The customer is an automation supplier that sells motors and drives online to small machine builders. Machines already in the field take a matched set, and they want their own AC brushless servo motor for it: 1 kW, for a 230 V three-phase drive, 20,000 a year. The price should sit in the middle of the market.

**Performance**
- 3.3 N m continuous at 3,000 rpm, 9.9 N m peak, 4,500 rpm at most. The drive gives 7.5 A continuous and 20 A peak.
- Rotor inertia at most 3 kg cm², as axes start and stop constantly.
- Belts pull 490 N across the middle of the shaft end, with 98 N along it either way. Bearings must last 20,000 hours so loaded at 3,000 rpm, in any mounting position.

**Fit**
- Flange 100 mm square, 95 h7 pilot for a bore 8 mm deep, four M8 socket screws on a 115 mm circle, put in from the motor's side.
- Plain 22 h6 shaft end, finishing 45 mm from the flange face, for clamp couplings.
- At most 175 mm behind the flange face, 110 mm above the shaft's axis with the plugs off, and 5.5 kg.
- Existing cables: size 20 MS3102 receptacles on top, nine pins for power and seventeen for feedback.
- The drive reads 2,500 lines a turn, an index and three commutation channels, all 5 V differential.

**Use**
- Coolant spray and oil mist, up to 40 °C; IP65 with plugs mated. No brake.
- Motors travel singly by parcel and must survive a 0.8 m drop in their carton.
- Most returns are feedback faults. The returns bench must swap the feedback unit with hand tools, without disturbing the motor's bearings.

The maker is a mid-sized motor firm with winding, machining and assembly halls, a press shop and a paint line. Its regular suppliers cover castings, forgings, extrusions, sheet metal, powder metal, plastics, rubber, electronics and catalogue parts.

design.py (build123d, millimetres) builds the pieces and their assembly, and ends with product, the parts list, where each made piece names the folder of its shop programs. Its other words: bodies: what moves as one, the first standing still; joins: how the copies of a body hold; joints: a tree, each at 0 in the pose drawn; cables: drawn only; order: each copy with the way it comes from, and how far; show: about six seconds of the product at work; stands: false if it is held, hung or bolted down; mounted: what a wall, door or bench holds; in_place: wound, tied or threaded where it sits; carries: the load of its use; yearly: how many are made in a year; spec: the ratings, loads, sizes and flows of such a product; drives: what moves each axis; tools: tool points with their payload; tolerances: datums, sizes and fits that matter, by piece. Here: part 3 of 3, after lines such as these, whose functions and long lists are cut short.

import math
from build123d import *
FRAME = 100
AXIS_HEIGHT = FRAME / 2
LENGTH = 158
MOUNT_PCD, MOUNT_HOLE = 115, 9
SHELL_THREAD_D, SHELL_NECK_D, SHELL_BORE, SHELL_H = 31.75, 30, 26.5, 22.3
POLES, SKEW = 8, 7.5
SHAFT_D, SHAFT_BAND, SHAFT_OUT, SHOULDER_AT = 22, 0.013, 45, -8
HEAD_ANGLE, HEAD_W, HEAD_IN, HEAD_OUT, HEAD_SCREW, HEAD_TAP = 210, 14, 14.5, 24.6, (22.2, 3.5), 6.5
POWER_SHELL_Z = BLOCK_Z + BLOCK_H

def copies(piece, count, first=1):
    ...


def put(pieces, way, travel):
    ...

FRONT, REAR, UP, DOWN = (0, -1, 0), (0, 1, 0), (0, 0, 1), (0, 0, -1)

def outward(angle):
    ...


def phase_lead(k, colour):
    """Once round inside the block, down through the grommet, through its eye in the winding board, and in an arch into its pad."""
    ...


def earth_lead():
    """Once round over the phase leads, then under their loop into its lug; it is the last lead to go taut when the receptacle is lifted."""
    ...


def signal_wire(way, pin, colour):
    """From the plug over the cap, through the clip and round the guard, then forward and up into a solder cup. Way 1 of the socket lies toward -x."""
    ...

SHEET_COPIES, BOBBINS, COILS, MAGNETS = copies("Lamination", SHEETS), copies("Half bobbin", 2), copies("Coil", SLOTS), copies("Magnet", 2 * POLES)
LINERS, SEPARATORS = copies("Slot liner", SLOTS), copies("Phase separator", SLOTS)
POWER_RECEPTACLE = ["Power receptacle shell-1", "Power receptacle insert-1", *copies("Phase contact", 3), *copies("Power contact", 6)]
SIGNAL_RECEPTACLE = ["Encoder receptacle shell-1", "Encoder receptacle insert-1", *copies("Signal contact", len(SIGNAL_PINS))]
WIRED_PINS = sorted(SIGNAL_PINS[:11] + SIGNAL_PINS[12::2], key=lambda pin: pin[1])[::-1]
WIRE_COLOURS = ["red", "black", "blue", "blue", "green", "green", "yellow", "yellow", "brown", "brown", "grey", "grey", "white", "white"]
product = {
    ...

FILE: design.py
    "tools": [{"on": "Shaft-1", "at": [0, -SHAFT_OUT / 2, AXIS_HEIGHT], "payload_kg": 50}],
    # Motor rail: 230 V three-phase from the drive, 6.8 A rated, 20 A peak. Three 1.5 mm2 ETFE leads (600 V, 150 C) run from the power
    #   receptacle's size 12 pins to the winding board, which joins four coils a phase in series and the phases in a star.
    # Earth: a 1.5 mm2 lead from the power receptacle to a screw of its own in the housing.
    # Encoder rail: 5 V 0.2 A from the drive. Fourteen wires (5 V, 0 V and the pairs A, B, Z, U, V, W) run from the
    #   encoder receptacle to the plug on the encoder board, whose line drivers feed the drive's inputs.
    # There is no brake and no fan. The motor never hangs on the mains: fuses, current limit, overload trip and stop circuit are in the drive.
    # The power leads have a loop, so that their receptacle lifts clear for soldering. The encoder's harness is 150 long, so that it is
    #   plugged with the cover held a hand's width away. The sleeves on the harness and on the solder cups are left off
    "cables": [
        *[phase_lead(k, f"{colour} plastic") for k, colour in enumerate(("red", "white", "black"))],
        earth_lead(),
        *[signal_wire(way, pin, f"{colour} plastic") for way, (pin, colour) in enumerate(zip(WIRED_PINS, WIRE_COLOURS), 1)],
    ],
    "order": [
        {"group": "stator", "steps": [
            {"put": SHEET_COPIES[:1]},
            *[put(sheet, REAR, 10) for sheet in SHEET_COPIES[1:]],
            put(LINERS, REAR, 60),
            put("Half bobbin-1", FRONT, 10),
            put("Half bobbin-2", REAR, 10),
            {"put": COILS, "in_place": "wound"},
            put(SEPARATORS, REAR, 65),
            # Tails and phase leads are soldered while the stator lies free; then it is tested and impregnated
            put("Winding board-1", REAR, 15)]},
        {"group": "rotor", "steps": [
            {"put": ["Shaft-1"]},
            put("Hub pin-1", UP, 10),
            put("Balance ring-1", REAR, 120),
            put("Rotor key-1", UP, 20),
            put("Rotor core-1", REAR, 115),
            put("Rotor core-2", REAR, 90),
            *[put(MAGNETS[k], outward(SKEW / 2 + k * 360 / POLES), 15) for k in range(POLES)],
            *[put(MAGNETS[POLES + k], outward(180 - SKEW / 2 - k * 360 / POLES), 15) for k in range(POLES)],
            put("Balance ring-2", REAR, 65),
            {"put": ["Magnet band-1"], "in_place": "wound"},
            put(["Rear bearing inner ring-1", "Rear bearing outer ring-1"], REAR, 50)]},
        {"group": "drive end", "steps": [
            {"put": ["Front shield-1"]},
            put("Front bearing O-ring-1", REAR, 16),
            put(["Front bearing inner ring-1", "Front bearing outer ring-1"], REAR, 25),
            put("Bore circlip-1", REAR, 10),
            put("Front O-ring-1", REAR, 10),
            # A sleeve through the seal's seat backs the inner ring while the shaft is pressed in
            put("@rotor", REAR, 75),
            put("Shaft circlip-1", FRONT, 55)]},
        {"group": "rear end", "steps": [
            {"put": ["Rear shield-1"]},
            put("Wave spring-1", FRONT, 20),
            put("Rear bearing O-ring-1", FRONT, 12),
            put("Rear O-ring-1", FRONT, 10),
            put("Cover O-ring-1", REAR, 10)]},
        {"group": "encoder electronics", "steps": [
            {"put": ["Encoder board-1"]},
            put("Encoder socket-1", REAR, 10)]},
        {"group": "encoder", "steps": [
            {"put": ["Encoder body-1"]},
            put(["Encoder bearing inner ring-1", "Encoder bearing outer ring-1"], REAR, 25),
            put("Encoder wave spring-1", REAR, 20),
            put(["Encoder bearing inner ring-2", "Encoder bearing outer ring-2"], REAR, 20),
            put("Encoder hub-1", REAR, 25),
            put("Hub circlip-1", FRONT, 10),
            # The hub turns under a microscope, and the disc's tracks are centred within 0.005 before ultraviolet light sets the glue.
            # The disc's angle is set to the hub's slot
            put("Code disc-1", REAR, 20),
            put("Optical head-1", outward(HEAD_ANGLE), 20),
            put(copies("Head dowel", 2), FRONT, 10),
            put(copies("Head screw", 2), FRONT, 12),
            put("@encoder electronics", REAR, 16),
            put("Encoder cap-1", REAR, 28),
            put(copies("Cap screw", 3), REAR, 18),
            # A jig lines up the tether with the body while the body screws are tightened
            put("Tether-1", FRONT, 10),
            put(copies("Body screw", 2), FRONT, 10)]},
        # The harness is soldered to its receptacle on the bench, and its plug drops through the seat's bore
        {"group": "cover", "steps": [
            {"put": ["Encoder cover-1"]},
            put("Receptacle gasket-2", UP, 10),
            put(SIGNAL_RECEPTACLE, UP, 20),
            put(copies("Seat screw", 4), UP, 35)]},
        {"put": ["Housing-1"]},
        put("@stator", REAR, 85),
        put("Stator set screw-1", UP, 12),
        put("Dowel-1", FRONT, 12),
        put("Dowel-2", REAR, 12),
        # The phase leads are pushed through their eyes and drawn out of the window, and the grommet slides down over them
        put("Lead grommet-1", UP, 12),
        put("@drive end", FRONT, 130),
        put(copies("Front screw", 4), FRONT, 40),
        put("@rear end", REAR, 55),
        put(copies("Rear screw", 4), REAR, 30),
        put("Shaft seal-1", FRONT, 50),
        put("Earth lug-1", UP, 10),
        put("Earth washer-1", UP, 10),
        put("Earth screw-1", UP, 15),
        put("Block gasket-1", UP, 10),
        put("Power block-1", UP, 15),
        put("Receptacle gasket-1", UP, 10),
        put(POWER_RECEPTACLE, UP, 20),
        put(copies("Block screw", 4), UP, 60),
        put("@encoder", REAR, 35),
        # The hub is turned by its flats until its slot drops over the shaft's pin, which sets the commutation
        put("Centre bolt-1", REAR, 26),
        put(copies("Tether screw", 2), REAR, 40),
        # The plug goes in while the encoder stands open
        put("Encoder plug-1", UP, 10),
        put("@cover", REAR, 45),
        put(copies("Bonded seal", 4), REAR, 10),
        put(copies("Cover screw", 4), REAR, 55),
        put("Rating label-1", (1, 0, 0), 10),
    ],
    "show": [
        {"move": {"shaft": 90}, "seconds": 0.7},
        {"move": {"shaft": 180}, "seconds": 0.7},
        {"move": {"shaft": 1440}, "seconds": 2.6, "steady": True},
        {"move": {"shaft": 0}, "seconds": 2},
    ],
    "stands": False,
    "mounted": ["Front shield-1"],
    "carries": [{"on": ["Shaft-1"], "newtons": 490}],
    "spec": {
        "size": [FRAME, SHAFT_OUT + LENGTH, POWER_SHELL_Z + SHELL_H],
        "grams": 4700,
        "volts": 230,
        "watts": 1000,
        "ip": 65,  # with both plugs mated
        "mates": [["Front shield-1", f"PCD {MOUNT_PCD}"]],
        "loads": [{"on": "Shaft-1", "newtons": 490, "way": list(DOWN), "at": [0, -SHAFT_OUT / 2, AXIS_HEIGHT]},
                  {"on": "Shaft-1", "newtons": 98, "way": list(REAR), "at": [0, -SHAFT_OUT, AXIS_HEIGHT]},
                  {"joint": "shaft", "newton_metres": 9.9}],
    },
}
